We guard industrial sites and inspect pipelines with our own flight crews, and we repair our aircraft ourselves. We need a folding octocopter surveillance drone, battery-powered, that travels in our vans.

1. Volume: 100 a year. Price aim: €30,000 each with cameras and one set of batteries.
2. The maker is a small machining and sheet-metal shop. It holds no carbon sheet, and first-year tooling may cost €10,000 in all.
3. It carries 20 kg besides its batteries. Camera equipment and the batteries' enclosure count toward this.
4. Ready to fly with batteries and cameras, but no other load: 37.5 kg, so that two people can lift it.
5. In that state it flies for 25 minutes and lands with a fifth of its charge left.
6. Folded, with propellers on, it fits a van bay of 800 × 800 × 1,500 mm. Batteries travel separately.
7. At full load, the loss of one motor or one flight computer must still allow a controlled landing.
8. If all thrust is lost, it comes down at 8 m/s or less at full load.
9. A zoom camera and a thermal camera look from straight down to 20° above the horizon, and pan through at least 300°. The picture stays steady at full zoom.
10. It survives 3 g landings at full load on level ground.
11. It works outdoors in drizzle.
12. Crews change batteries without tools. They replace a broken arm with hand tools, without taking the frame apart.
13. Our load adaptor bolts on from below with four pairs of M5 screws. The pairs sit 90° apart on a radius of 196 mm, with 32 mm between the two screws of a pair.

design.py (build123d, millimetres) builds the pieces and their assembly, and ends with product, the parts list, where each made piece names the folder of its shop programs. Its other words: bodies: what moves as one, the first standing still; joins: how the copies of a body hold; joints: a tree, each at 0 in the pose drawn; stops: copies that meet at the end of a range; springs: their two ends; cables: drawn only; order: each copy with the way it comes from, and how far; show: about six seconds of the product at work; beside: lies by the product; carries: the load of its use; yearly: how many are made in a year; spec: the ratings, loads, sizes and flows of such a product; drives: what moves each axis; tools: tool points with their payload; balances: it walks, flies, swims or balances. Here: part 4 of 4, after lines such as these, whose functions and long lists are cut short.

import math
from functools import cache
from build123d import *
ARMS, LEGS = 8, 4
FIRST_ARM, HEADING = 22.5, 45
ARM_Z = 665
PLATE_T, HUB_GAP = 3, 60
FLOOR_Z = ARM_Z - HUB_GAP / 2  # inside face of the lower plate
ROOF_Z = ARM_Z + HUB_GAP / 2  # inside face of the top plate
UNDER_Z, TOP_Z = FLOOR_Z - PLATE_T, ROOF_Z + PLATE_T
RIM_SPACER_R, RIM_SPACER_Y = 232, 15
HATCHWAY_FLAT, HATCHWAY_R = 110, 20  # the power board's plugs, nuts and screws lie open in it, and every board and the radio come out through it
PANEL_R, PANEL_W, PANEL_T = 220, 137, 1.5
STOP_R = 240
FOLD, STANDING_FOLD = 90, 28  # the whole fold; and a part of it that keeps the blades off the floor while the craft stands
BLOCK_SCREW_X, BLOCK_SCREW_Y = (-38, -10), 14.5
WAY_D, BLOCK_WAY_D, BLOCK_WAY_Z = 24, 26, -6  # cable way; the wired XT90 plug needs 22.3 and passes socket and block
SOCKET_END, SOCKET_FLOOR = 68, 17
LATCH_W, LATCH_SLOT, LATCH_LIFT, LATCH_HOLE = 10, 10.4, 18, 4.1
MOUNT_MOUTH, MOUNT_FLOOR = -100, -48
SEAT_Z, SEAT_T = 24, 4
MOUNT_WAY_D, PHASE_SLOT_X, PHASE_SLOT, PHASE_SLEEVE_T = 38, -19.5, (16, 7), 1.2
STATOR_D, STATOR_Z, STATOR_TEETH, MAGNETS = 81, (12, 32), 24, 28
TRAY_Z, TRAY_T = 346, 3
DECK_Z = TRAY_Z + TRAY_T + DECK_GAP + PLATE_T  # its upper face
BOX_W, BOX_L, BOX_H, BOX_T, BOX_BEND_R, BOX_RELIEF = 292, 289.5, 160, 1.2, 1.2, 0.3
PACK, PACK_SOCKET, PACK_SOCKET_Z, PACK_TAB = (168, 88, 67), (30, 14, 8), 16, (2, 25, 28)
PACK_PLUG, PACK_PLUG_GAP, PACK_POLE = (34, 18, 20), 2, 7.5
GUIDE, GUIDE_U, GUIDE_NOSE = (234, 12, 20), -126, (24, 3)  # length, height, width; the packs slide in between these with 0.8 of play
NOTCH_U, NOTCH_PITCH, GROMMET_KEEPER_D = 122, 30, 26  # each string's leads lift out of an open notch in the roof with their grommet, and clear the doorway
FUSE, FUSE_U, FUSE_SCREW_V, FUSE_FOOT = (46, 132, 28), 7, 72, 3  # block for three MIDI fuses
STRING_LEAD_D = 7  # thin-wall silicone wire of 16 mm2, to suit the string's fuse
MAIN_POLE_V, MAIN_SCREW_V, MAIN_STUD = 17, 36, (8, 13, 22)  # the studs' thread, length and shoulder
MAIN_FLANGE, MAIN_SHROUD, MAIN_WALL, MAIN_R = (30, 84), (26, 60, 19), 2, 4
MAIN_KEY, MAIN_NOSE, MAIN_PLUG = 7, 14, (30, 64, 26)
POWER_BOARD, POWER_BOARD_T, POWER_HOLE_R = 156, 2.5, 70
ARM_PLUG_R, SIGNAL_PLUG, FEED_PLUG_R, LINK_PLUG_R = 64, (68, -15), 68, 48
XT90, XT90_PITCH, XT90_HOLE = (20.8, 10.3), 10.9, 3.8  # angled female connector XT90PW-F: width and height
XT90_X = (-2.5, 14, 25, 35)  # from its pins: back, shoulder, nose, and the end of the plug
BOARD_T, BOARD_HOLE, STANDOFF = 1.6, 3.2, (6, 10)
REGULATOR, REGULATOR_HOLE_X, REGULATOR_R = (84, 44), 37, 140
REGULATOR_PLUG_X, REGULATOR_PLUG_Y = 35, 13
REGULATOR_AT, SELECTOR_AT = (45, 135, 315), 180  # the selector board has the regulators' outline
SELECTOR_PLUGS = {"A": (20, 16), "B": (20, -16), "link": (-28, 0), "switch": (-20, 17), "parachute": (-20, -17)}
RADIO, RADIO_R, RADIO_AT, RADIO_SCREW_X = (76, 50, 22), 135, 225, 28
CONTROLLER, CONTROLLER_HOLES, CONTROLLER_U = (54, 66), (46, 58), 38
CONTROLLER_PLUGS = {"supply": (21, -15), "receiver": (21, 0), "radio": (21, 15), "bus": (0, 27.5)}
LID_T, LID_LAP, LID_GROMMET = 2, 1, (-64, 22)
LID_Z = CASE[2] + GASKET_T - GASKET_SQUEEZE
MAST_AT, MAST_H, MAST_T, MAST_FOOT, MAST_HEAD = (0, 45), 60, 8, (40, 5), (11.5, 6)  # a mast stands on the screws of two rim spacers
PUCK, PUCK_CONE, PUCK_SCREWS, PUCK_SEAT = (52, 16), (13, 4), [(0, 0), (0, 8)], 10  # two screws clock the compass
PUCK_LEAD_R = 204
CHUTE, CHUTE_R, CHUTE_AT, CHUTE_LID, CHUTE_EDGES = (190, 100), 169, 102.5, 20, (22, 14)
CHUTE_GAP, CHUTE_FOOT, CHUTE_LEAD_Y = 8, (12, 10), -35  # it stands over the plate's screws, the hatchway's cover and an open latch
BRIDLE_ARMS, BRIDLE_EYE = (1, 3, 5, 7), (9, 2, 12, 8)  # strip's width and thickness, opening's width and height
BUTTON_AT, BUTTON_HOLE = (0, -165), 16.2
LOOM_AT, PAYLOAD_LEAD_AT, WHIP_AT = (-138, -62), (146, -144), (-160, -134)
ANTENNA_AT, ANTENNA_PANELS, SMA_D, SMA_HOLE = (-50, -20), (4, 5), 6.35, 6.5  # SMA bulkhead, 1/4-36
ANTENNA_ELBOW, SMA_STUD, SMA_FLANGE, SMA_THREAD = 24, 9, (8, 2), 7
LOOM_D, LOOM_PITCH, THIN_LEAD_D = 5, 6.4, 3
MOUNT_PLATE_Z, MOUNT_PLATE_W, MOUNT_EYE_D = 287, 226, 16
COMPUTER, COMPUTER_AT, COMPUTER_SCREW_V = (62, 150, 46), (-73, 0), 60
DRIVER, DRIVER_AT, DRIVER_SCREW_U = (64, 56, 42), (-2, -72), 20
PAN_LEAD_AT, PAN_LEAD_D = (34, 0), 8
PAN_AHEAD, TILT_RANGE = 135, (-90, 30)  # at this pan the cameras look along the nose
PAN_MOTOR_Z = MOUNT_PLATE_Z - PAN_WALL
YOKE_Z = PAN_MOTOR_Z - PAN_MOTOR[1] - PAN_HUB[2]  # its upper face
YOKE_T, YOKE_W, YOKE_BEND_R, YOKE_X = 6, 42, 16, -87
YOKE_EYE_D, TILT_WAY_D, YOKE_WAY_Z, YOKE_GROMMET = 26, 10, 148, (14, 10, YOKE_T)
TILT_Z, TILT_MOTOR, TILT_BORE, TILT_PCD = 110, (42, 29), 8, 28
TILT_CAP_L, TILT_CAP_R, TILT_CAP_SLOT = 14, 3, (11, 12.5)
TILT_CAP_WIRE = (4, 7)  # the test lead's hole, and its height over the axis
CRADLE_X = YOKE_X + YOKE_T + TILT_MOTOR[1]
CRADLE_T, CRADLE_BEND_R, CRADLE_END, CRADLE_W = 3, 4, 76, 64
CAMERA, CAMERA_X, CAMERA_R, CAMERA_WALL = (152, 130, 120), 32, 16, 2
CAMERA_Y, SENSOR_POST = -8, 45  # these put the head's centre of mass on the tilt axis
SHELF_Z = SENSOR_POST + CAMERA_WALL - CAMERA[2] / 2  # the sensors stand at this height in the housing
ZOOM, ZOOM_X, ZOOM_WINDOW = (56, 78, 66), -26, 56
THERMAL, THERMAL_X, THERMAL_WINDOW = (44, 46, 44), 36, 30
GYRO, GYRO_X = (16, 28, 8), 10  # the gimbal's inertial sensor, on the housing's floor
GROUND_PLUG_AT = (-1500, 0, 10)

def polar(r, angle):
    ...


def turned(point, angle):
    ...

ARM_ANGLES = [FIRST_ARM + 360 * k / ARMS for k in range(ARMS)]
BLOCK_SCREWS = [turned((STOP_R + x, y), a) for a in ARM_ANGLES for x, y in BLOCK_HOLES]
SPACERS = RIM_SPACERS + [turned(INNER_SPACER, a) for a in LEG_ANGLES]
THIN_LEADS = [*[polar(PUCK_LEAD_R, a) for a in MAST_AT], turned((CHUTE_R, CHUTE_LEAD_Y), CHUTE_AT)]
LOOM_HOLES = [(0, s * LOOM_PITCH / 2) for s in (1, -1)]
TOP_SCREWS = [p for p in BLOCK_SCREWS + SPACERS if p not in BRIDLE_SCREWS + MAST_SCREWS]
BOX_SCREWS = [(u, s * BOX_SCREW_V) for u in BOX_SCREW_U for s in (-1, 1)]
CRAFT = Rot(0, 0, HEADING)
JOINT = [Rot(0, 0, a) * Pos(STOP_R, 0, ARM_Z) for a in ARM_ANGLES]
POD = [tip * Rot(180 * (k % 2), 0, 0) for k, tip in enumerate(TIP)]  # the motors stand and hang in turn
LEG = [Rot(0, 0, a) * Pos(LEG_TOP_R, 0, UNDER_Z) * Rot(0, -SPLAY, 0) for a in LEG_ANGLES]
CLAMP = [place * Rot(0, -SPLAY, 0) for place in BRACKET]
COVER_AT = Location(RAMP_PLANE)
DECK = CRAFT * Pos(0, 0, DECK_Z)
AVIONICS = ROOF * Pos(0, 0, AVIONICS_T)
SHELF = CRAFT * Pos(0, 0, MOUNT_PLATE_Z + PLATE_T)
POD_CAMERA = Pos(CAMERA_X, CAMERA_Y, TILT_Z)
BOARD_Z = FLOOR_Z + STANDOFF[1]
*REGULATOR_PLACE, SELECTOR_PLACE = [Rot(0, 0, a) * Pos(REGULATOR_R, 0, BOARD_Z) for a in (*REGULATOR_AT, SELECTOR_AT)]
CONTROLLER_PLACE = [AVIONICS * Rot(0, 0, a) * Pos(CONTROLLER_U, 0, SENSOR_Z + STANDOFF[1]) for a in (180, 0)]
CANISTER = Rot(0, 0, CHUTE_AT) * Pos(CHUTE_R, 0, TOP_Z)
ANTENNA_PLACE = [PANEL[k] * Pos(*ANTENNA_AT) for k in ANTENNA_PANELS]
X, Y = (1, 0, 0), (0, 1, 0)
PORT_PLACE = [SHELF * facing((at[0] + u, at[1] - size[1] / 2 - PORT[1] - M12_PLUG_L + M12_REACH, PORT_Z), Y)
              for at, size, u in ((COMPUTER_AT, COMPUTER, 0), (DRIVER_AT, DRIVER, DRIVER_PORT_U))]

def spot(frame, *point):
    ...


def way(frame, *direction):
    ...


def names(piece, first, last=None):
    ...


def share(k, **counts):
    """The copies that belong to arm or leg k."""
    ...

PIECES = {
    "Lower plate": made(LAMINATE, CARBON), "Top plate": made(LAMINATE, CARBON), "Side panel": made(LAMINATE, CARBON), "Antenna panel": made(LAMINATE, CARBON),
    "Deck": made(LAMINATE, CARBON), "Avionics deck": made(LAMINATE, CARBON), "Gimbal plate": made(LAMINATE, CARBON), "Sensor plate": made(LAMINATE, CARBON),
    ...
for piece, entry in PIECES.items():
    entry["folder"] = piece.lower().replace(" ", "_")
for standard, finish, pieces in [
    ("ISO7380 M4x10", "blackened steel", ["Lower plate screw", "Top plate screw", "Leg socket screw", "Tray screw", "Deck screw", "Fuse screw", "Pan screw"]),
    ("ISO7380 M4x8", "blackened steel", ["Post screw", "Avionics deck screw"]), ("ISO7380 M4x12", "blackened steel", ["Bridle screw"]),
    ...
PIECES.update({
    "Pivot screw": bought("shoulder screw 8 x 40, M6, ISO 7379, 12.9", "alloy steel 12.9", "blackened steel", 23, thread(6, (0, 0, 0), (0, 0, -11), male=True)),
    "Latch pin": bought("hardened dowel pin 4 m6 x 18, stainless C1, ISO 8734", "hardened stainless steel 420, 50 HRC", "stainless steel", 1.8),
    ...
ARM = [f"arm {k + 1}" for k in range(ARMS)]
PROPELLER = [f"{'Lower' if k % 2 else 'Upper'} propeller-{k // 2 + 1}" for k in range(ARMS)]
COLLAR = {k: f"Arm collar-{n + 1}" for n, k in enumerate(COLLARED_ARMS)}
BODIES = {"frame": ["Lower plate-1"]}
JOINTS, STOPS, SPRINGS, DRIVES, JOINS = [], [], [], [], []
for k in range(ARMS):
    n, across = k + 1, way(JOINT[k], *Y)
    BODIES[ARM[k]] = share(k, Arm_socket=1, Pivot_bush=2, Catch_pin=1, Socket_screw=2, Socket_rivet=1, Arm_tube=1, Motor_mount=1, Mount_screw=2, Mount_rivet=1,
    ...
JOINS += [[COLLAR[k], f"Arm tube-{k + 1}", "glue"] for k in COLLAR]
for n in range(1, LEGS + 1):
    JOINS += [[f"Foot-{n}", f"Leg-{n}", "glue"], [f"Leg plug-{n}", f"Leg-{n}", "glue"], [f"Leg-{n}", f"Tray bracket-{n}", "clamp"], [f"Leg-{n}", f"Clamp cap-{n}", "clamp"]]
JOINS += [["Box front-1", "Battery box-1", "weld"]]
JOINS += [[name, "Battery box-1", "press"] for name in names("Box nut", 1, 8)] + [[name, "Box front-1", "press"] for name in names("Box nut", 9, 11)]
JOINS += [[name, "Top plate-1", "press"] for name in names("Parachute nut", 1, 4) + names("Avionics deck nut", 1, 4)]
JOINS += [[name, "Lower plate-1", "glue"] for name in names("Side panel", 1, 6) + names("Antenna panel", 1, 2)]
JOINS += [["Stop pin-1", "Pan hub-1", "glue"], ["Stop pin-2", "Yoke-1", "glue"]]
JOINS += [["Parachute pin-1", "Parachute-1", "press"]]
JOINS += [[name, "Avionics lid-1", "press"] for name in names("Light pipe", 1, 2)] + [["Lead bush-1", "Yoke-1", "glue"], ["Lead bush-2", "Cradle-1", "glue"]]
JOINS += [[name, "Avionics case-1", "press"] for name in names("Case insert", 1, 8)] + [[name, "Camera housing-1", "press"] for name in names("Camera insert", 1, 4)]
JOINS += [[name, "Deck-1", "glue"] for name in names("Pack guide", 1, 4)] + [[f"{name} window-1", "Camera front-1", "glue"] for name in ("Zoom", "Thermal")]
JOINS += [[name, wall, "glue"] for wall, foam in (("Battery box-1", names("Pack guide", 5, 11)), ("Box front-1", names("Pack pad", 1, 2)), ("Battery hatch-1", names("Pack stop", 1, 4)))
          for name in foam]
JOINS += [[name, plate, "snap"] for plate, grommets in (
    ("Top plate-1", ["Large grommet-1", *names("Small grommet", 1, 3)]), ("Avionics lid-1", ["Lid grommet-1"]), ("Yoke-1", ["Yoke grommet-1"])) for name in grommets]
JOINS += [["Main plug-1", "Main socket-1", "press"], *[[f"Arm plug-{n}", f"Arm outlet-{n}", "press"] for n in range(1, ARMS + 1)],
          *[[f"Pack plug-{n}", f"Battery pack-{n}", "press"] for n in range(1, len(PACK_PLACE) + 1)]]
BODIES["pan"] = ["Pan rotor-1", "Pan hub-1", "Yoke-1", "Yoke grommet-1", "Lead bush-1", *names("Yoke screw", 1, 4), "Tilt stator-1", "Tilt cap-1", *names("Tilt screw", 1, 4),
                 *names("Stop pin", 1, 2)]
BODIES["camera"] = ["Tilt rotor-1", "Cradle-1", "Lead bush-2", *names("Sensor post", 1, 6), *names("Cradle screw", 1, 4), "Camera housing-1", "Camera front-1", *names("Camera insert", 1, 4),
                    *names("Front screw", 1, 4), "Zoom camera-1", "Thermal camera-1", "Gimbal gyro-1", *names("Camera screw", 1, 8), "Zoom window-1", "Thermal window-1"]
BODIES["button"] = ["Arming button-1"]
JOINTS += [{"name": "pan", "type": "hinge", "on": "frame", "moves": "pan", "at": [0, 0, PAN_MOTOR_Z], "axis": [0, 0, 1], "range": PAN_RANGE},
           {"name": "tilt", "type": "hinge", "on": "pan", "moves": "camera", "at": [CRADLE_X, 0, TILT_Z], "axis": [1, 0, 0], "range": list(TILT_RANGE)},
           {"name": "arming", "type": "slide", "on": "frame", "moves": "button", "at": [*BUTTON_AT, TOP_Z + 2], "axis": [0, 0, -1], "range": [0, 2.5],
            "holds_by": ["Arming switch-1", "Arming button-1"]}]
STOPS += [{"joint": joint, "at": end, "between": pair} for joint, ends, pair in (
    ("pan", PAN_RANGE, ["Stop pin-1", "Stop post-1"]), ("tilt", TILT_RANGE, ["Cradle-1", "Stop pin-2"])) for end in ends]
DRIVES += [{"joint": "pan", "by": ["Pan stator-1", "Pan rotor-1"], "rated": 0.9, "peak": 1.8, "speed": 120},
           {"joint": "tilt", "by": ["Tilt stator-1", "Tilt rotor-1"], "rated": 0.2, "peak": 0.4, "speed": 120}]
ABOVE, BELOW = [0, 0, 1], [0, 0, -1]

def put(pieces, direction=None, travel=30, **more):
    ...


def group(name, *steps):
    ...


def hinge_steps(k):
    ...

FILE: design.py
def arm_steps(k):
    n, out, back = k + 1, way(JOINT[k], *X), way(JOINT[k], -1, 0, 0)
    left, right, side = way(JOINT[k], *Y), way(JOINT[k], 0, -1, 0), way(POD[k], *Y)
    over, under, lane_frame = way(POD[k], 0, 0, 1), way(POD[k], 0, 0, -1), Rot(0, 0, ARM_ANGLES[k])
    return [
        group(f"controller {n}", put(f"Controller cover-{n}"), put(f"Speed controller-{n}", way(POD[k] * COVER_AT, 0, 0, -1))),
        group(f"pod {n}", put(f"Motor mount-{n}"), put(share(k, Motor_base=1, Motor_sleeve=1, Motor_winding=1, Motor_bearing=2, Motor_bell=1), over, 60),
              put(share(k, Motor_screw=4), under, 70), put(f"@controller {n}", way(POD[k] * COVER_AT, 0, 0, 1), 60), put(share(k, Cover_screw=4), way(POD[k] * COVER_AT, 0, 0, 1))),
        group(ARM[k], put(f"Arm socket-{n}"), put(f"Pivot bush-{2 * n - 1}", left), put(f"Pivot bush-{2 * n}", right), put(f"Catch pin-{n}", left, 45),
              put(f"Arm tube-{n}", out, 70), put(share(k, Socket_screw=2), left), put(f"Socket rivet-{n}", left),
              *([put(COLLAR[k], out, 120)] if k in COLLAR else []),
              put(f"@pod {n}", out, 90), put(share(k, Mount_screw=2), side), put(f"Mount rivet-{n}", side)),
        # The arm comes wired and tested: its plug leads the way through the hinge block
        put(f"Arm plug-{n}", path=[spot(lane_frame, 14, 0, 0), [0, 0, round(ARM_Z + BLOCK_WAY_Z - BOARD_Z - POWER_BOARD_T - XT90[1] / 2, 2)], spot(lane_frame, 180, 0, 0)]),
        put(f"@{ARM[k]}", BELOW, 80), put(f"Pivot screw-{n}", left, 55), put(f"Pivot nut-{n}", right, 15)]


def through_the_hatchway(angle):
    """Up from the hub's floor, inward over the power board's capacitors, and out."""
    return [[0, 0, 34], spot(Rot(0, 0, angle), -85, 0, 0), [0, 0, 60]]


def board_steps(k, name, angle):
    """A small board takes its standoffs along, so that two screws under the hub free it."""
    first = 2 * k + 5
    return [group(f"board {k + 1}", put(name), put(names("Standoff", first, first + 1), BELOW), put(names("Board screw", first, first + 1), ABOVE)),
            put(f"@board {k + 1}", path=through_the_hatchway(angle)), put(names("Floor screw", first, first + 1), BELOW)]


def leg_steps(k):
    n, down = k + 1, way(LEG[k], 0, 0, -1)
    return [group(f"leg {n}", put(f"Leg-{n}"), put(f"Leg plug-{n}", way(LEG[k], 0, 0, 1), 40), put(f"Foot-{n}", down, 40)),
            put(f"@leg {n}", down, 70), put(f"Leg bolt-{n}", way(LEG[k], *X), 50), put(f"Leg nut-{n}", way(LEG[k], -1, 0, 0), 15)]


def propeller_steps(k):
    over = way(POD[k], 0, 0, 1)
    return [put(PROPELLER[k], over), put(f"Propeller cap-{k + 1}", over), put(share(k, Propeller_screw=4), over)]


AFT, FORE = way(CRAFT, *X), way(CRAFT, -1, 0, 0)
OUTBOARD, PLATE_SCREWS = way(CRAFT, 0, -1, 0), len(BLOCK_SCREWS + SPACERS)
SMALL_BOARDS = [*names("Avionics regulator", 1, 2), "Payload regulator-1", "Selector board-1"]
ORDER = [
    put("Lower plate-1"), put("Cable gland-1", BELOW), put("Gland nut-1", ABOVE),
    *[step for k in range(ARMS) for step in hinge_steps(k)],
    put(names("Hub spacer", 1, len(SPACERS)), ABOVE, 70), put(names("Lower plate screw", len(BLOCK_SCREWS) + 1, PLATE_SCREWS), BELOW),
    put(names("Leg socket", 1, LEGS), BELOW), put(names("Leg socket screw", 1, 16), ABOVE, 80),
    put([*names("Standoff", 1, 4), "Main socket-1"], ABOVE, 90), put(names("Floor screw", 1, 4) + names("Floor screw", 15, 16), BELOW, 80),
    group("power board", put("Power board-1"), put(names("Arm outlet", 1, ARMS), ABOVE)),
    put("@power board", ABOVE, 70), put([*names("Board screw", 1, 4), *names("Main nut", 1, 2)], ABOVE),
    put("Video socket-1", BELOW, 80), put("Antenna nut-3", ABOVE, 80),
    *[step for n, (name, place) in enumerate(zip(("Control antenna-1", "Telemetry antenna-1"), ANTENNA_PLACE), 1) for step in (
        group(f"antenna {n}", put(f"Antenna panel-{n}"), put(name, way(place, 0, 0, 1)), put(f"Antenna nut-{n}", way(place, 0, 0, -1))),
        put(f"@antenna {n}", ABOVE, 220))],
    put(names("Side panel", 1, 6), ABOVE, 70),
    *[step for k in range(ARMS) for step in arm_steps(k)],
    group("top", put("Top plate-1"), put(["Large grommet-1", *names("Small grommet", 1, 3)], ABOVE), put(names("Parachute nut", 1, 4) + names("Avionics deck nut", 1, 4), BELOW),
          put(["Arming switch-1", "Arming button-1"], ABOVE, 45), put("Switch nut-1", BELOW, 45)),
    put("@top", ABOVE, 60), put(names("Top plate screw", 1, len(TOP_SCREWS)), ABOVE),
    *[step for k, (name, angle) in enumerate(zip(SMALL_BOARDS, (*REGULATOR_AT, SELECTOR_AT))) for step in board_steps(k, name, angle)],
    put("Radio link-1", path=through_the_hatchway(RADIO_AT)), put(names("Floor screw", 13, 14), BELOW),
    group("parachute", put("Parachute-1"), put("Parachute pin-1", way(CANISTER, *X))), put("@parachute", ABOVE),
    put([*names("Bridle eye", 1, 4), *names("Receiver mast", 1, 2)], ABOVE),
    put([*names("Parachute screw", 1, 4), *names("Bridle screw", 1, 8)], ABOVE, 130), put(names("Roof screw", 1, 4), ABOVE),
    put(names("Satellite receiver", 1, 2), ABOVE), put(names("Receiver screw", 1, 4), ABOVE),
    group("controllers", put("Sensor plate-1"), put(names("Standoff", 13, 20), ABOVE), put(names("Sensor plate screw", 1, 8), BELOW),
          put(names("Sensor damper", 1, 4), BELOW), put(names("Sensor plate screw", 9, 12), ABOVE),
          put(names("Flight controller", 1, 2), ABOVE), put(names("Board screw", 13, 20), ABOVE)),
    group("case", put("Avionics case-1"), put(names("Case insert", 1, 4), ABOVE), put(names("Case insert", 5, 8), BELOW)),
    group("avionics", put("Avionics deck-1"), put("@controllers", ABOVE), put(names("Damper screw", 1, 4), BELOW), put("@case", ABOVE, 70), put(names("Case screw", 1, 4), BELOW)),
    put("@avionics", path=[[0, 0, 4.5], spot(Rot(0, 0, CHUTE_AT), -70, 0, 0), [0, 0, 130]]), put(names("Avionics deck screw", 1, 4), ABOVE), put("Lid gasket-1", ABOVE),
    group("lid", put("Avionics lid-1"), put(["Lid grommet-1", *names("Light pipe", 1, 2)], ABOVE, 45)), put("@lid", ABOVE, 45), put(names("Lid screw", 1, 4), ABOVE),
    *[step for k in range(LEGS) for step in leg_steps(k)],
    group("yoke", put("Yoke-1"), put(["Yoke grommet-1", "Lead bush-1", "Stop pin-2"], [-1, 0, 0], 45),
          put(["Tilt stator-1", "Tilt rotor-1"], list(X)), put("Tilt cap-1", [-1, 0, 0]), put(names("Tilt screw", 1, 4), [-1, 0, 0])),
    group("pan hub", put("Pan hub-1"), put("Stop pin-1", list(Y))),
    group("housing", put("Camera housing-1"), put(names("Camera insert", 1, 4), list(Y))),
    group("zoom", put("Zoom camera-1"), put(names("Sensor post", 1, 4), BELOW)), group("thermal", put("Thermal camera-1"), put(names("Sensor post", 5, 6), BELOW)),
    group("front", put("Camera front-1"), put(["Zoom window-1", "Thermal window-1"], list(Y))),
    group("gimbal", put("Gimbal plate-1"), put(names("Rebound isolator", 1, 4), ABOVE), put(names("Gimbal isolator", 1, 4), BELOW),
          put("Pan housing-1", BELOW), put(["Pan stator-1", "Pan rotor-1"], BELOW, 60), put("Stop post-1", BELOW, 60),
          put([*names("Pan screw", 1, 4), "Stop screw-1"], ABOVE), put(["Payload computer-1", "Gimbal driver-1"], ABOVE), put(names("Unit screw", 1, 4), BELOW),
          put("@pan hub", BELOW), put("@yoke", BELOW), put(names("Yoke screw", 1, 4), BELOW, 60), put("Cradle-1", list(X)), put([*names("Cradle screw", 1, 4), "Lead bush-2"], list(X)),
          put("@housing", list(X), 170), put("Gimbal gyro-1", list(Y), 100), put("@zoom", list(Y), 100), put("@thermal", list(Y), 100), put(names("Camera screw", 1, 8), BELOW),
          put("@front", list(Y), 40), put(names("Front screw", 1, 4), list(Y))),
    group("box", put("Battery box-1"), put("Box front-1", FORE),
          *[put(f"Box nut-{n}", path=[[0, 0, 6], spot(CRAFT, 0, -v / 4, 0), [0, 0, -30]]) for n, (_, v) in enumerate(BOX_SCREWS, 1)],
          put(names("Box nut", 7, 8), BELOW, 180), put(names("Box nut", 9, 11), path=[[0, 0, 6], spot(CRAFT, 30, 0, 0), [0, 0, -30]]),
          put(names("Pack pad", 1, 2), AFT, 300), put(names("Pack guide", 5, 11), AFT, 300),
          put("Main fuse-1", ABOVE), put(names("Fuse screw", 1, 2), BELOW, 180), put(names("Fuse nut", 1, 2), ABOVE)),
    group("tray", put("Tray-1"), put([*names("Tray bracket", 1, LEGS), *names("Gimbal post", 1, 4)], BELOW), put(names("Tray screw", 1, 12), ABOVE)),
    group("carrier", put("Deck-1"), put(names("Deck spacer", 1, 8), BELOW), put(names("Deck screw", 1, 8), ABOVE), put(names("Pack guide", 1, 4), ABOVE),
          put("@box", ABOVE), put(names("Box screw", 1, 9), BELOW), put("@tray", BELOW), put(names("Deck screw", 9, 16), BELOW)),
    put("@carrier", BELOW, 560),
    *[step for k in range(LEGS) for step in (put(f"Clamp cap-{k + 1}", way(CLAMP[k], *X)), put(share(k, Clamp_screw=2), way(CLAMP[k], *X)))],
    put("@gimbal", BELOW, 80), put(names("Post washer", 1, 4), BELOW), put(names("Post screw", 1, 4), BELOW), put(["Ground plug-2", "Payload plug-1"], OUTBOARD),
    *[put(name, AFT, 420) for name in names("Battery pack", 1, 6)], put([*names("Pack plug", 1, 6), *names("Pack grommet", 1, 3)], AFT, 45),
    group("hatch", put("Battery hatch-1"), put(names("Pack stop", 1, 4), FORE)), put("@hatch", path=[[0, 0, 7], spot(CRAFT, 150, 0, 0)]),
    put(names("Hatch screw", 1, 2), ABOVE, 15), put("Main plug-1", path=[[0, 0, -16], spot(CRAFT, 300, 0, 0)]), put("Video antenna-1", path=[[0, 0, -12], [0, -250, 0]]),
    *[step for k in range(ARMS) for step in propeller_steps(k)],
    put("Ground plug-1", ABOVE),
]

# ---- Harness
RED, SHEATH = "#8c1512 rubber", "black rubber"
POLES = ((1, RED), (-1, SHEATH))
PCB_Z, RADIO_TOP, DRIVER_FACE = BOARD_Z + POWER_BOARD_T, FLOOR_Z + RADIO[2], DRIVER_AT[1] + DRIVER[1] / 2
LOW_RUN, MID_RUN, CROSS_RUN, HIGH_RUN = (FLOOR_Z + z for z in (33, 39, 45, 50))  # levels at which leads cross the hub
BIGHT = [(113, ROOF_Z - 5), (141, ROOF_Z - 5), (141, FLOOR_Z + 13), (165, FLOOR_Z + 13)]  # the arms' leads rise and drop: 60 of slack, of which the fold takes 38
THROAT_R, INBOARD_R, ARCH_R = 185, 44, 127  # leads that cross an arm's lane pass under its bight
CORD_D = 3
BRIDLE_RUNS = {1: (5, []), 3: (198, []), 5: (203, [(-60, 150), (-168, 76)]), 7: (0, [(172, 56), (160, -66)])}  # where each leaves the canister; its way round the hatchway
CASE_RUN, LOOM_RUN, LOOM_CREST, LOOM_LEVELS = 15, 19, (104, 86), (FLOOR_Z + 34, FLOOR_Z + 41)
SHELF_RUN, UNDER_YOKE = MOUNT_PLATE_Z + PLATE_T + 22, YOKE_Z - YOKE_T - 4
ESC_SUPPLY, ESC_SIGNAL, ESC_PHASES = (-24.3, 11, -6), (-37, 0, -12), (-8, 1.6)
PHASE_PITCH, PHASE_LOOP = 3.6, [(-50, -8), (-95, -8), (-95, 12), (PHASE_SLOT_X, 12)]  # spare length in the tube lets the cover come away
PAYLOAD_DROP = [(183, -150, 540), (203, -150, 460), (190, -145, 370), (160, -112, 334)]
COIL_AT, COIL_TURNS = (113, -112, 334), [(47, 126), (42, 112)]  # spare lead: its top; half width and height of each turn
TRAIL = [(56, -220, 313), (30, -300, 258), (0, -356, 229), (-107, -350, 201), (-165, -360, 176), (-241, -350, 178), (-353, -300, 132), (-471, -250, 108),
         (-627, -200, 61), (-756, -150, 52), (-1009, -100, 68), (-1255, 0, 27), (-1410, 0, 10)]
TEST_Z = TILT_Z + TILT_CAP_WIRE[1]
TEST_LEAD = [(YOKE_X - TILT_CAP_SLOT[1], TEST_Z), (-121, TEST_Z), (-155, 87), (-167, 69), (-173, 3), (-75, 3)]
TEST_CORES = [[(-121, 114), (-118, 64), (-97, 23), (-100, 5)], [(-111, 50), (-86, 66), (-64, 67)]]


def lead(d, finish, *path, radius=None):
    """A cable along these corners, rounded; a body's name among them carries the corners that follow."""
    body, bodies, points = "frame", [], []
    for item in path:
        if isinstance(item, str):
            body = item
        else:
            bodies.append(body)
            points.append(Vector(*item))
    runs = [b - a for a, b in zip(points, points[1:])]
    setback = [0, *[(radius or 4 * d) * math.tan(math.radians(a.get_angle(b)) / 2) for a, b in zip(runs, runs[1:])], 0]
    room = [min(1, run.length / max(a + b, 1)) for run, a, b in zip(runs, setback, setback[1:])]
    marks = [(bodies[0], points[0], runs[0])]
    for k, (before, after) in enumerate(zip(runs, runs[1:]), 1):
        a, b, reach = before.normalized(), after.normalized(), setback[k] * min(room[k - 1:k + 1])
        turn = math.radians(a.get_angle(b))
        middle = [(points[k] + (b - a).normalized() * reach * math.tan(turn / 4), a + b)] if turn > 0.9 else []
        marks += [(bodies[k], *mark) for mark in ((points[k] - a * reach, a), *middle, (points[k] + b * reach, b))]
    marks.append((bodies[-1], points[-1], runs[-1]))
    stations = [[body, [round(v, 2) for v in point], [round(v, 3) for v in run.normalized()]]
                for k, (body, point, run) in enumerate(marks) if k == 0 or (point - marks[k - 1][1]).length > 1]
    return {"d": d, "finish": finish, "through": stations}


def lane(angle, *points):
    """Places in the hub, by radius, offset to the left and height."""
    return [(*turned((r, y), angle), z) for r, y, z in points]


def spots(frame, *points):
    return [spot(frame, *point) for point in points]


def arm_leads(k):
    """Supply and signal wires: a slack bight in the hub, through the hinge and down the tube; then the three phases."""
    angle, hand, level, (r, aside) = ARM_ANGLES[k], (-1) ** k, PCB_Z + XT90[1] / 2, SIGNAL_PLUG

    def down_the_arm(start, y, hinge, end):
        return [*lane(angle, (BIGHT[0][0], y, start), *[(r, y, z) for r, z in BIGHT]), *spots(JOINT[k], (THROAT_R - STOP_R, y, hinge[1]), (-12, *hinge)),
                ARM[k], *spots(JOINT[k], (12, *hinge), (SOCKET_END, *hinge)), *spots(POD[k], (MOUNT_MOUTH - 10, *end[1:]), end)]

    return [*[lead(4.4, finish, *lane(angle, (ARM_PLUG_R + XT90_X[3], y, level)),
                   *down_the_arm(level, y, (s * PHASE_PITCH, -4), (ESC_SUPPLY[0], s * hand * ESC_SUPPLY[1], ESC_SUPPLY[2])), radius=14)
              for s, finish in POLES for y in [s * XT90_PITCH / 2]],
            lead(3, SHEATH, *lane(angle, (r, aside, PCB_Z), (r, aside, PCB_Z + 15)), *down_the_arm(PCB_Z + 15, -XT90_PITCH, (0, 1), ESC_SIGNAL)),
            *[lead(3.2, SHEATH, ARM[k], *spots(POD[k], *[(x, y, z) for x, z in (ESC_PHASES, *PHASE_LOOP, (PHASE_SLOT_X, SEAT_Z + STATOR_Z[0]))]), radius=10)
              for y in (-PHASE_PITCH, 0, PHASE_PITCH)]]


def pack_leads(column):
    """One string: the link between its two packs, and its two leads through the roof to the fuse block."""
    v, out, d = column * PACK[1], column or -1, STRING_LEAD_D
    low, high = (GUIDE[1] + row * PACK[2] + PACK_SOCKET_Z + PACK_PLUG[1] / 2 for row in (0, 1))

    def sidestep(y):
        """Up from the lower plug to the upper one's underside, one pole further out."""
        return [(NOTCH_U, v + out * (y + shift), z) for shift, z in ((0, low), (0, low + 12), (2 * PACK_POLE, high - PACK_PLUG[1] - 12), (2 * PACK_POLE, high - PACK_PLUG[1]))]

    def to_fuse(y, s):
        way_out, run = column * NOTCH_PITCH + out * s * (d + 0.5) / 2, STRING_RUN + s * (d + 0.5) / 2
        steps = (run, run) if column else (high + 12, BOX_H - 14)
        return [(NOTCH_U, v + out * y, steps[0]), (NOTCH_U, way_out, steps[1]), (NOTCH_U, way_out, STRING_Z), (FUSE_FACE, way_out, STRING_Z)]

    upper, lower = (RED, SHEATH)[::-out]
    return [lead(d, finish, *spots(DECK, *path), radius=3 * d) for finish, path in (
        (SHEATH, sidestep(-PACK_POLE)), (upper, [(NOTCH_U, v - out * PACK_POLE, high), *to_fuse(-PACK_POLE, -1)]), (lower, [*sidestep(PACK_POLE)[:-1], *to_fuse(3 * PACK_POLE, 1)]))]


def to_controller(n, plug, run):
    """From under the top plate, up through the sensor plate's eye, to a flight controller's plug."""
    (u, v), place = CONTROLLER_PLUGS[plug], CONTROLLER_PLACE[n]
    du, dv = polar(6, 4 * v)
    eye = spot(place, du - CONTROLLER_U, dv, CASE_RUN)
    return [(*eye[:2], run), eye, *spots(place, (u, v, CASE_RUN), (u, v, BOARD_T))]


def to_power_board(angle, r, run):
    return lane(angle, (r, 0, run), (r, 0, PCB_Z))


def to_selector(plug, run):
    return spots(SELECTOR_PLACE, *[(*SELECTOR_PLUGS[plug], z) for z in (run - BOARD_Z, BOARD_T)])


def under_the_bights(run, *arms):
    return [(*polar(ARCH_R, ARM_ANGLES[k]), run) for k in arms]


def loom(n):
    """The loom of one flight controller: out of the lid, over in a loop, and down to the selector board."""
    (du, dv), plug, crest, run = LOOM_HOLES[1 - n], CONTROLLER_PLUGS["bus"], TOP_Z + LOOM_CREST[n], LOOM_LEVELS[n]
    lid = spots(AVIONICS, *[(LID_GROMMET[0] + du, LID_GROMMET[1] + dv, z) for z in (LID_Z - 2, LID_Z + LID_T + 2)])
    roof = spots(Pos(*LOOM_AT) * CRAFT, (du, dv, TOP_Z + 2), (du, dv, ROOF_Z - 2))
    rise = spots(CONTROLLER_PLACE[n], (*plug, BOARD_T), (*plug, LOOM_RUN))
    return lead(LOOM_D, (SHEATH, RED)[n], *rise, (*lid[0][:2], rise[1][2]), *lid, (*lid[0][:2], crest), (*roof[0][:2], crest), *roof, (*roof[0][:2], run),
                *to_selector("AB"[n], run), radius=26)


def from_receiver(angle):
    """Out of the receiver's rim, back under it past the mast, and through the top plate."""
    puck, rim = TOP_Z + MAST_H + 8, RIM_SPACER_R + PUCK[0] / 2
    return lane(angle, (rim, 0, puck), (rim + 12, 0, puck), (rim + 12, 0, puck - 24), (RIM_SPACER_R, -MAST_T, puck - 30), (PUCK_LEAD_R, 0, puck - 36),
                (PUCK_LEAD_R, 0, CROSS_RUN), (HATCHWAY_FLAT, -12, CROSS_RUN), (INBOARD_R, -4, CROSS_RUN))


def from_regulator(n, x, y, run):
    """Up from one of its plugs: x is -1 for the inlet and 1 for an outlet, y the side."""
    return lane(REGULATOR_AT[n], *[(REGULATOR_R + x * REGULATOR_PLUG_X, y * REGULATOR_PLUG_Y, z) for z in (BOARD_Z + BOARD_T, run)])


def from_radio(x, y, run):
    return lane(RADIO_AT, (RADIO_R + x, y, RADIO_TOP), (RADIO_R + x, y, run))


def bridle(k):
    """One cord from under the canister's lid, down its side and over the top plate to its eye. Nothing lies over it."""
    (angle, way_round), floor, eye = BRIDLE_RUNS[k], TOP_Z + PLATE_T + 2, STOP_R + BLOCK_SCREW_X[0] + BRIDLE_EYE[0] / 2
    x, y = (a + b for a, b in zip(polar(CHUTE_R, CHUTE_AT), polar(CHUTE[0] / 2 + 0.2, angle)))
    return lead(CORD_D, "black fabric", (x, y, TOP_Z + CHUTE_GAP + CHUTE[1] - CHUTE_LID), (x, y, floor), *[(*turned(p, HEADING), floor) for p in way_round],
                *lane(ARM_ANGLES[k], (eye - 18, 0, floor), (eye, 0, floor)))


def down_the_pan_axis(y):
    return [(0, y, SHELF_RUN), (0, y, PAN_MOTOR_Z), "pan", (0, y, UNDER_YOKE)]


def into_the_camera(y):
    """From under the yoke, through its grommet and the tilt cap, and along the tilt axis."""
    return [*[(YOKE_X + 17, y, z) for z in (UNDER_YOKE, YOKE_WAY_Z)], *[(YOKE_X - 10, y, z) for z in (YOKE_WAY_Z, TILT_Z)], (YOKE_X + YOKE_T + 4, y, TILT_Z),
            "camera", (CRADLE_X + CRADLE_T, y, TILT_Z)]


def spare_coil():
    x, y, z = COIL_AT
    turns = [(s * half, -low * high) for half, high in COIL_TURNS for s, low in ((-1, 0), (-1, 1), (1, 1), (1, 0))]
    return [(x + dx, y - 1.8 * k, z + dz) for k, (dx, dz) in enumerate(turns[:-1])]


ABOVE_SHELF = SHELF_RUN - MOUNT_PLATE_Z - PLATE_T
FUSE_FACE, STRING_RUN, STRING_Z = FUSE_U + FUSE[0] / 2, 133.5, BOX_H + 21
MAIN_Z, MAIN_LOOP_U, MAIN_LUG = FLOOR_Z - MAIN_SHROUD[2] - MAIN_PLUG[2] / 2 - DECK_Z, 70, (54, BOX_H + FUSE[2] / 2)
GYRO_Z, PAIR = SHELF_Z - SENSOR_POST + GYRO[2] / 2, 1.6
CABLES = [
    # Battery. The main leads' loop takes up what the box moves, and lets the plug come out
    *[lead(10.5, finish, *spots(DECK, *[(u, s * MAIN_POLE_V, MAIN_Z) for u in (MAIN_PLUG[0] / 2, MAIN_LOOP_U)],
                                *[(u, s * MAIN_LUG[0], MAIN_LUG[1]) for u in (MAIN_LOOP_U, FUSE_FACE)]), radius=33) for s, finish in POLES],
    *[cable for column in (-1, 0, 1) for cable in pack_leads(column)],
    *[cable for k in range(ARMS) for cable in arm_leads(k)],
    *[lead(4, RED, *from_regulator(n, -1, 1, MID_RUN), *to_power_board(angle, FEED_PLUG_R, MID_RUN)) for n, angle in enumerate(REGULATOR_AT)],
    lead(4, RED, *from_radio(-30, -10, MID_RUN), *to_power_board(RADIO_AT, FEED_PLUG_R, MID_RUN)),
    # Flight controllers
    *[lead(3, RED, *from_regulator(n, 1, 1, HIGH_RUN), *lane(REGULATOR_AT[n], (HATCHWAY_FLAT, REGULATOR_PLUG_Y, HIGH_RUN), (INBOARD_R, 0, HIGH_RUN)),
           *to_controller(1 - n, "supply", HIGH_RUN)) for n in (0, 1)],
    *[lead(3, SHEATH, *from_receiver(angle), *to_controller(n, "receiver", CROSS_RUN)) for n, angle in enumerate(MAST_AT)],
    *[lead(3, SHEATH, *from_radio(-10, y, HIGH_RUN), *lane(RADIO_AT, (INBOARD_R, y / 3, HIGH_RUN)), *to_controller(n, "radio", HIGH_RUN)) for n, y in enumerate((18, 8))],
    loom(0), loom(1), lead(4, SHEATH, *reversed(to_selector("link", LOW_RUN)), *to_power_board(SELECTOR_AT, LINK_PLUG_R, LOW_RUN)),
    # Arming switch and parachute
    lead(3, SHEATH, (*BUTTON_AT, TOP_Z - 32), (*BUTTON_AT, PCB_Z), (0, -ARCH_R, PCB_Z), *under_the_bights(LOW_RUN, 5, 4), *to_selector("switch", LOW_RUN)),
    lead(THIN_LEAD_D, SHEATH, (*THIN_LEADS[2], TOP_Z + CHUTE_GAP), (*THIN_LEADS[2], LOW_RUN), (0, ARCH_R, LOW_RUN), *under_the_bights(LOW_RUN, 2, 3), *to_selector("parachute", LOW_RUN)),
    *[bridle(k) for k in BRIDLE_ARMS],
    # Aerials
    lead(2.5, SHEATH, *lane(RADIO_AT, (RADIO_R + RADIO[0] / 2, -18, RADIO_TOP - 4)), (*WHIP_AT, RADIO_TOP - 4), (*WHIP_AT, UNDER_Z + SMA_FLANGE[1] + SMA_THREAD)),
    lead(2.5, SHEATH, *lane(RADIO_AT, *[(RADIO_R + 30, y, ARM_Z + ANTENNA_AT[1]) for y in (-RADIO[1] / 2, ANTENNA_AT[0])]), spot(ANTENNA_PLACE[1], 0, 0, PANEL_T - SMA_STUD)),
    lead(2.5, SHEATH, *from_radio(33, -18, MID_RUN), *lane(180, (172, 40, MID_RUN), (160, -36, RADIO_TOP)), *spots(ANTENNA_PLACE[0], (0, 0, -40), (0, 0, PANEL_T - SMA_STUD))),
    # Payload: supply and data
    lead(4, SHEATH, *from_regulator(2, 1, -1, MID_RUN), *under_the_bights(MID_RUN, 6, 5), *reversed(from_radio(15, 18, MID_RUN))),
    lead(4.5, SHEATH, *from_regulator(2, 1, 1, LOW_RUN), (*PAYLOAD_LEAD_AT, LOW_RUN), (*PAYLOAD_LEAD_AT, UNDER_Z - 50), *PAYLOAD_DROP, *spare_coil(),
         *spots(PORT_PLACE[1], (0, 0, -40), (0, 0, 0)), radius=44),
    lead(4, SHEATH, *spots(SHELF, *[(u, DRIVER_AT[1] + 12, ABOVE_SHELF) for u in (DRIVER_AT[0] - DRIVER[0] / 2, COMPUTER_AT[0] + COMPUTER[0] / 2)])),
    # Pan motor, tilt motor, gyro, cameras, ground lead
    lead(3.5, SHEATH, spot(SHELF, turned(PAN_LEAD_AT, -HEADING)[0], DRIVER_FACE, ABOVE_SHELF), (*PAN_LEAD_AT, SHELF_RUN), (*PAN_LEAD_AT, PAN_MOTOR_Z)),
    lead(3, SHEATH, spot(SHELF, DRIVER_AT[0], DRIVER_FACE, ABOVE_SHELF), *down_the_pan_axis(-2 * PAIR), *[(YOKE_X + YOKE_T + 5, -10, z) for z in (UNDER_YOKE, TILT_Z + 18.5)]),
    lead(3, SHEATH, spot(SHELF, DRIVER_AT[0] - 12, DRIVER_FACE, ABOVE_SHELF), *down_the_pan_axis(0), *into_the_camera(-PAIR),
         *spots(POD_CAMERA, *[(14 - CAMERA[0] / 2, -CAMERA_Y - PAIR, z) for z in (0, GYRO_Z)], (GYRO_X - GYRO[0] / 2, 0, GYRO_Z))),
    lead(3, SHEATH, spot(SHELF, COMPUTER_AT[0] + COMPUTER[0] / 2, 2, ABOVE_SHELF), *down_the_pan_axis(2 * PAIR), *into_the_camera(PAIR),
         spot(POD_CAMERA, ZOOM_X - ZOOM[0] / 2, PAIR - CAMERA_Y, 0)),
    lead(3, SHEATH, "camera", *spots(POD_CAMERA, *[(x, 10, SHELF_Z + THERMAL[2] / 2) for x in (ZOOM_X + ZOOM[0] / 2, THERMAL_X - THERMAL[0] / 2)])),
    lead(5, SHEATH, *spots(PORT_PLACE[0], (0, 0, 0), (0, 0, -25)), *TRAIL, GROUND_PLUG_AT, radius=300),
    *[lead(d, SHEATH, "pan", *[(x, 0, z) for x, z in path], radius=14) for d, path in ((3, TEST_LEAD), *[(1.5, core) for core in TEST_CORES])],
]

SPIN = [f"rotor {n}" for n in range(1, ARMS + 1)]
LATCHES, FOLDS = ([f"{joint} {n}" for n in range(1, ARMS + 1)] for joint in ("latch", "fold"))

product = {
    "name": "Folding octocopter surveillance drone",
    "yearly": 100,
    "pieces": PIECES,
    "bodies": BODIES,
    "joins": JOINS,
    "joints": JOINTS,
    "stops": STOPS,
    "springs": SPRINGS,
    "drives": DRIVES,
    # The tray is rated 20 kg; box, gimbal and cameras count toward that. With 12.8 kg of packs, and 19.9 kg of airframe, parachute and harness, the craft then lifts off at 52.7 kg.
    # Supply, drives and parachute are sized for that: 65 N and 2.6 N m a rotor in hover, and 1.9 times the weight at full thrust under the current cap
    "tools": [{"on": "Tray-1", "at": [0, 0, TRAY_Z], "payload_kg": 20}],
    "balances": True,
    "beside": ["Ground plug-1"],
    "carries": [{"on": ["Tray-1"], "newtons": 200}],

    # Supply rails
    #   44.4 V (50.4 charged), 165 A in hover at 52.7 kg, 300 A without a time limit, 400 A for seconds at full thrust, where the flight controllers cap it: six packs, two in series and three abreast; for each string 16 mm2 leads
    #     and a 200 A fuse, which carries full thrust and opens on a short; then 35 mm2 leads, and the main plug (the disconnect), whose socket is bolted to the power board
    #   44.4 V, 21 A in hover and 70 A for seconds, eight times: an 80 A fuse (NANO2 881) and an XT90 outlet on the power board for each arm
    #   44.4 V, four times: a 3 A fuse on the power board for each regulator, and for the radio, which shares no supply with the payload
    #   44.4 V, 1.6 A peak: from a 2 A fuse on the payload regulator, for the gimbal driver
    #   5 V, 1.5 A, twice: one avionics regulator for each flight controller and its satellite receiver
    #   3.3 V, 30 mA: the selector board, from either flight controller through a diode
    #   12 V, 1.5 A: the payload regulator, for computer and cameras, which take 1.35 A
    # Rotor motors 1 to 8: each by three phase wires from the speed controller under it; that by two 12 AWG wires from its outlet,
    #   and by a four-core lead (its own PWM line, CAN, ground) from the power board. They are sensorless and have no brake.
    #   Either signal flies the motor, and each arm's cores have their own series resistors, so a fault in one arm stays there. CAN runs at 500 kbit/s
    # Selector: each flight controller has a 20-core loom to the selector board, and a watchdog there. The first that beats flies the craft; 45 ms after it falls silent, a multiplexer
    #   hands the PWM lines to the other. The one that isn't chosen has its PWM and CAN outputs shut in hardware. A 12-core lead goes on to the power board
    # Stop: the released arming button or the fired parachute raises the stop line, which shuts the multiplexer and both controllers' outputs. To arm, a loop through the other side of
    #   both changeover contacts must be whole, so a missing plug or a broken lead keeps the craft safe, and is reported. A loop that breaks in flight is reported and stops nothing.
    #   The button only permits: the motors start and stop by radio, with everyone clear of the blades
    # Parachute trigger: either controller's line, each pulled down, through a gate that stays low until the craft is armed
    #   Its own fall sensor, run from its cell, fires it without them. The safety pin blocks both, and is pulled for flight
    # Flight controllers: also a lead each to a satellite receiver with compass, and to the radio
    # Pan and tilt motors with their encoders, and the gyro in the camera head: a lead each from the gimbal driver; cameras: one lead from the computer
    # Ground lead: the computer's service line. Test lead: a bench tap on the gyro's lead, in the tilt cap. Both are unplugged for flight
    # The leads of each arm run in a braided sleeve through its hinge; bullet plugs in the phases and small plugs on boards and units are left undrawn
    # The parachute's four bridle cords are spliced to their eyes and taped down
    "cables": CABLES,
    "order": ORDER,
    "show": [
        {"move": {"arming": 2.5}, "seconds": 0.2},
        {"move": {**dict.fromkeys(SPIN, 1080), "pan": PAN_AHEAD, "tilt": -35}, "seconds": 1.3, "steady": True},
        {"move": {**dict.fromkeys(SPIN, 1800), "pan": PAN_AHEAD + 80, "tilt": -80}, "seconds": 0.9, "steady": True},
        {"move": {**dict.fromkeys(SPIN, 3240), "pan": 0, "tilt": 0}, "seconds": 1.9},
        {"move": {"arming": 0, **dict.fromkeys(LATCHES, LATCH_LIFT)}, "seconds": 0.3},
        {"move": dict.fromkeys(FOLDS, STANDING_FOLD), "seconds": 0.8},
        {"move": dict.fromkeys(FOLDS, 0), "seconds": 0.8},
        {"move": dict.fromkeys(LATCHES, 0), "seconds": 0.3},
    ],
    "spec": {"grams": 37500, "volts": 44.4, "loads": [{"on": "Motor mount-1", "newtons": 132, "way": [0, 0, 1], "at": spot(POD[0], 0, 0, SEAT_Z)}]},
}
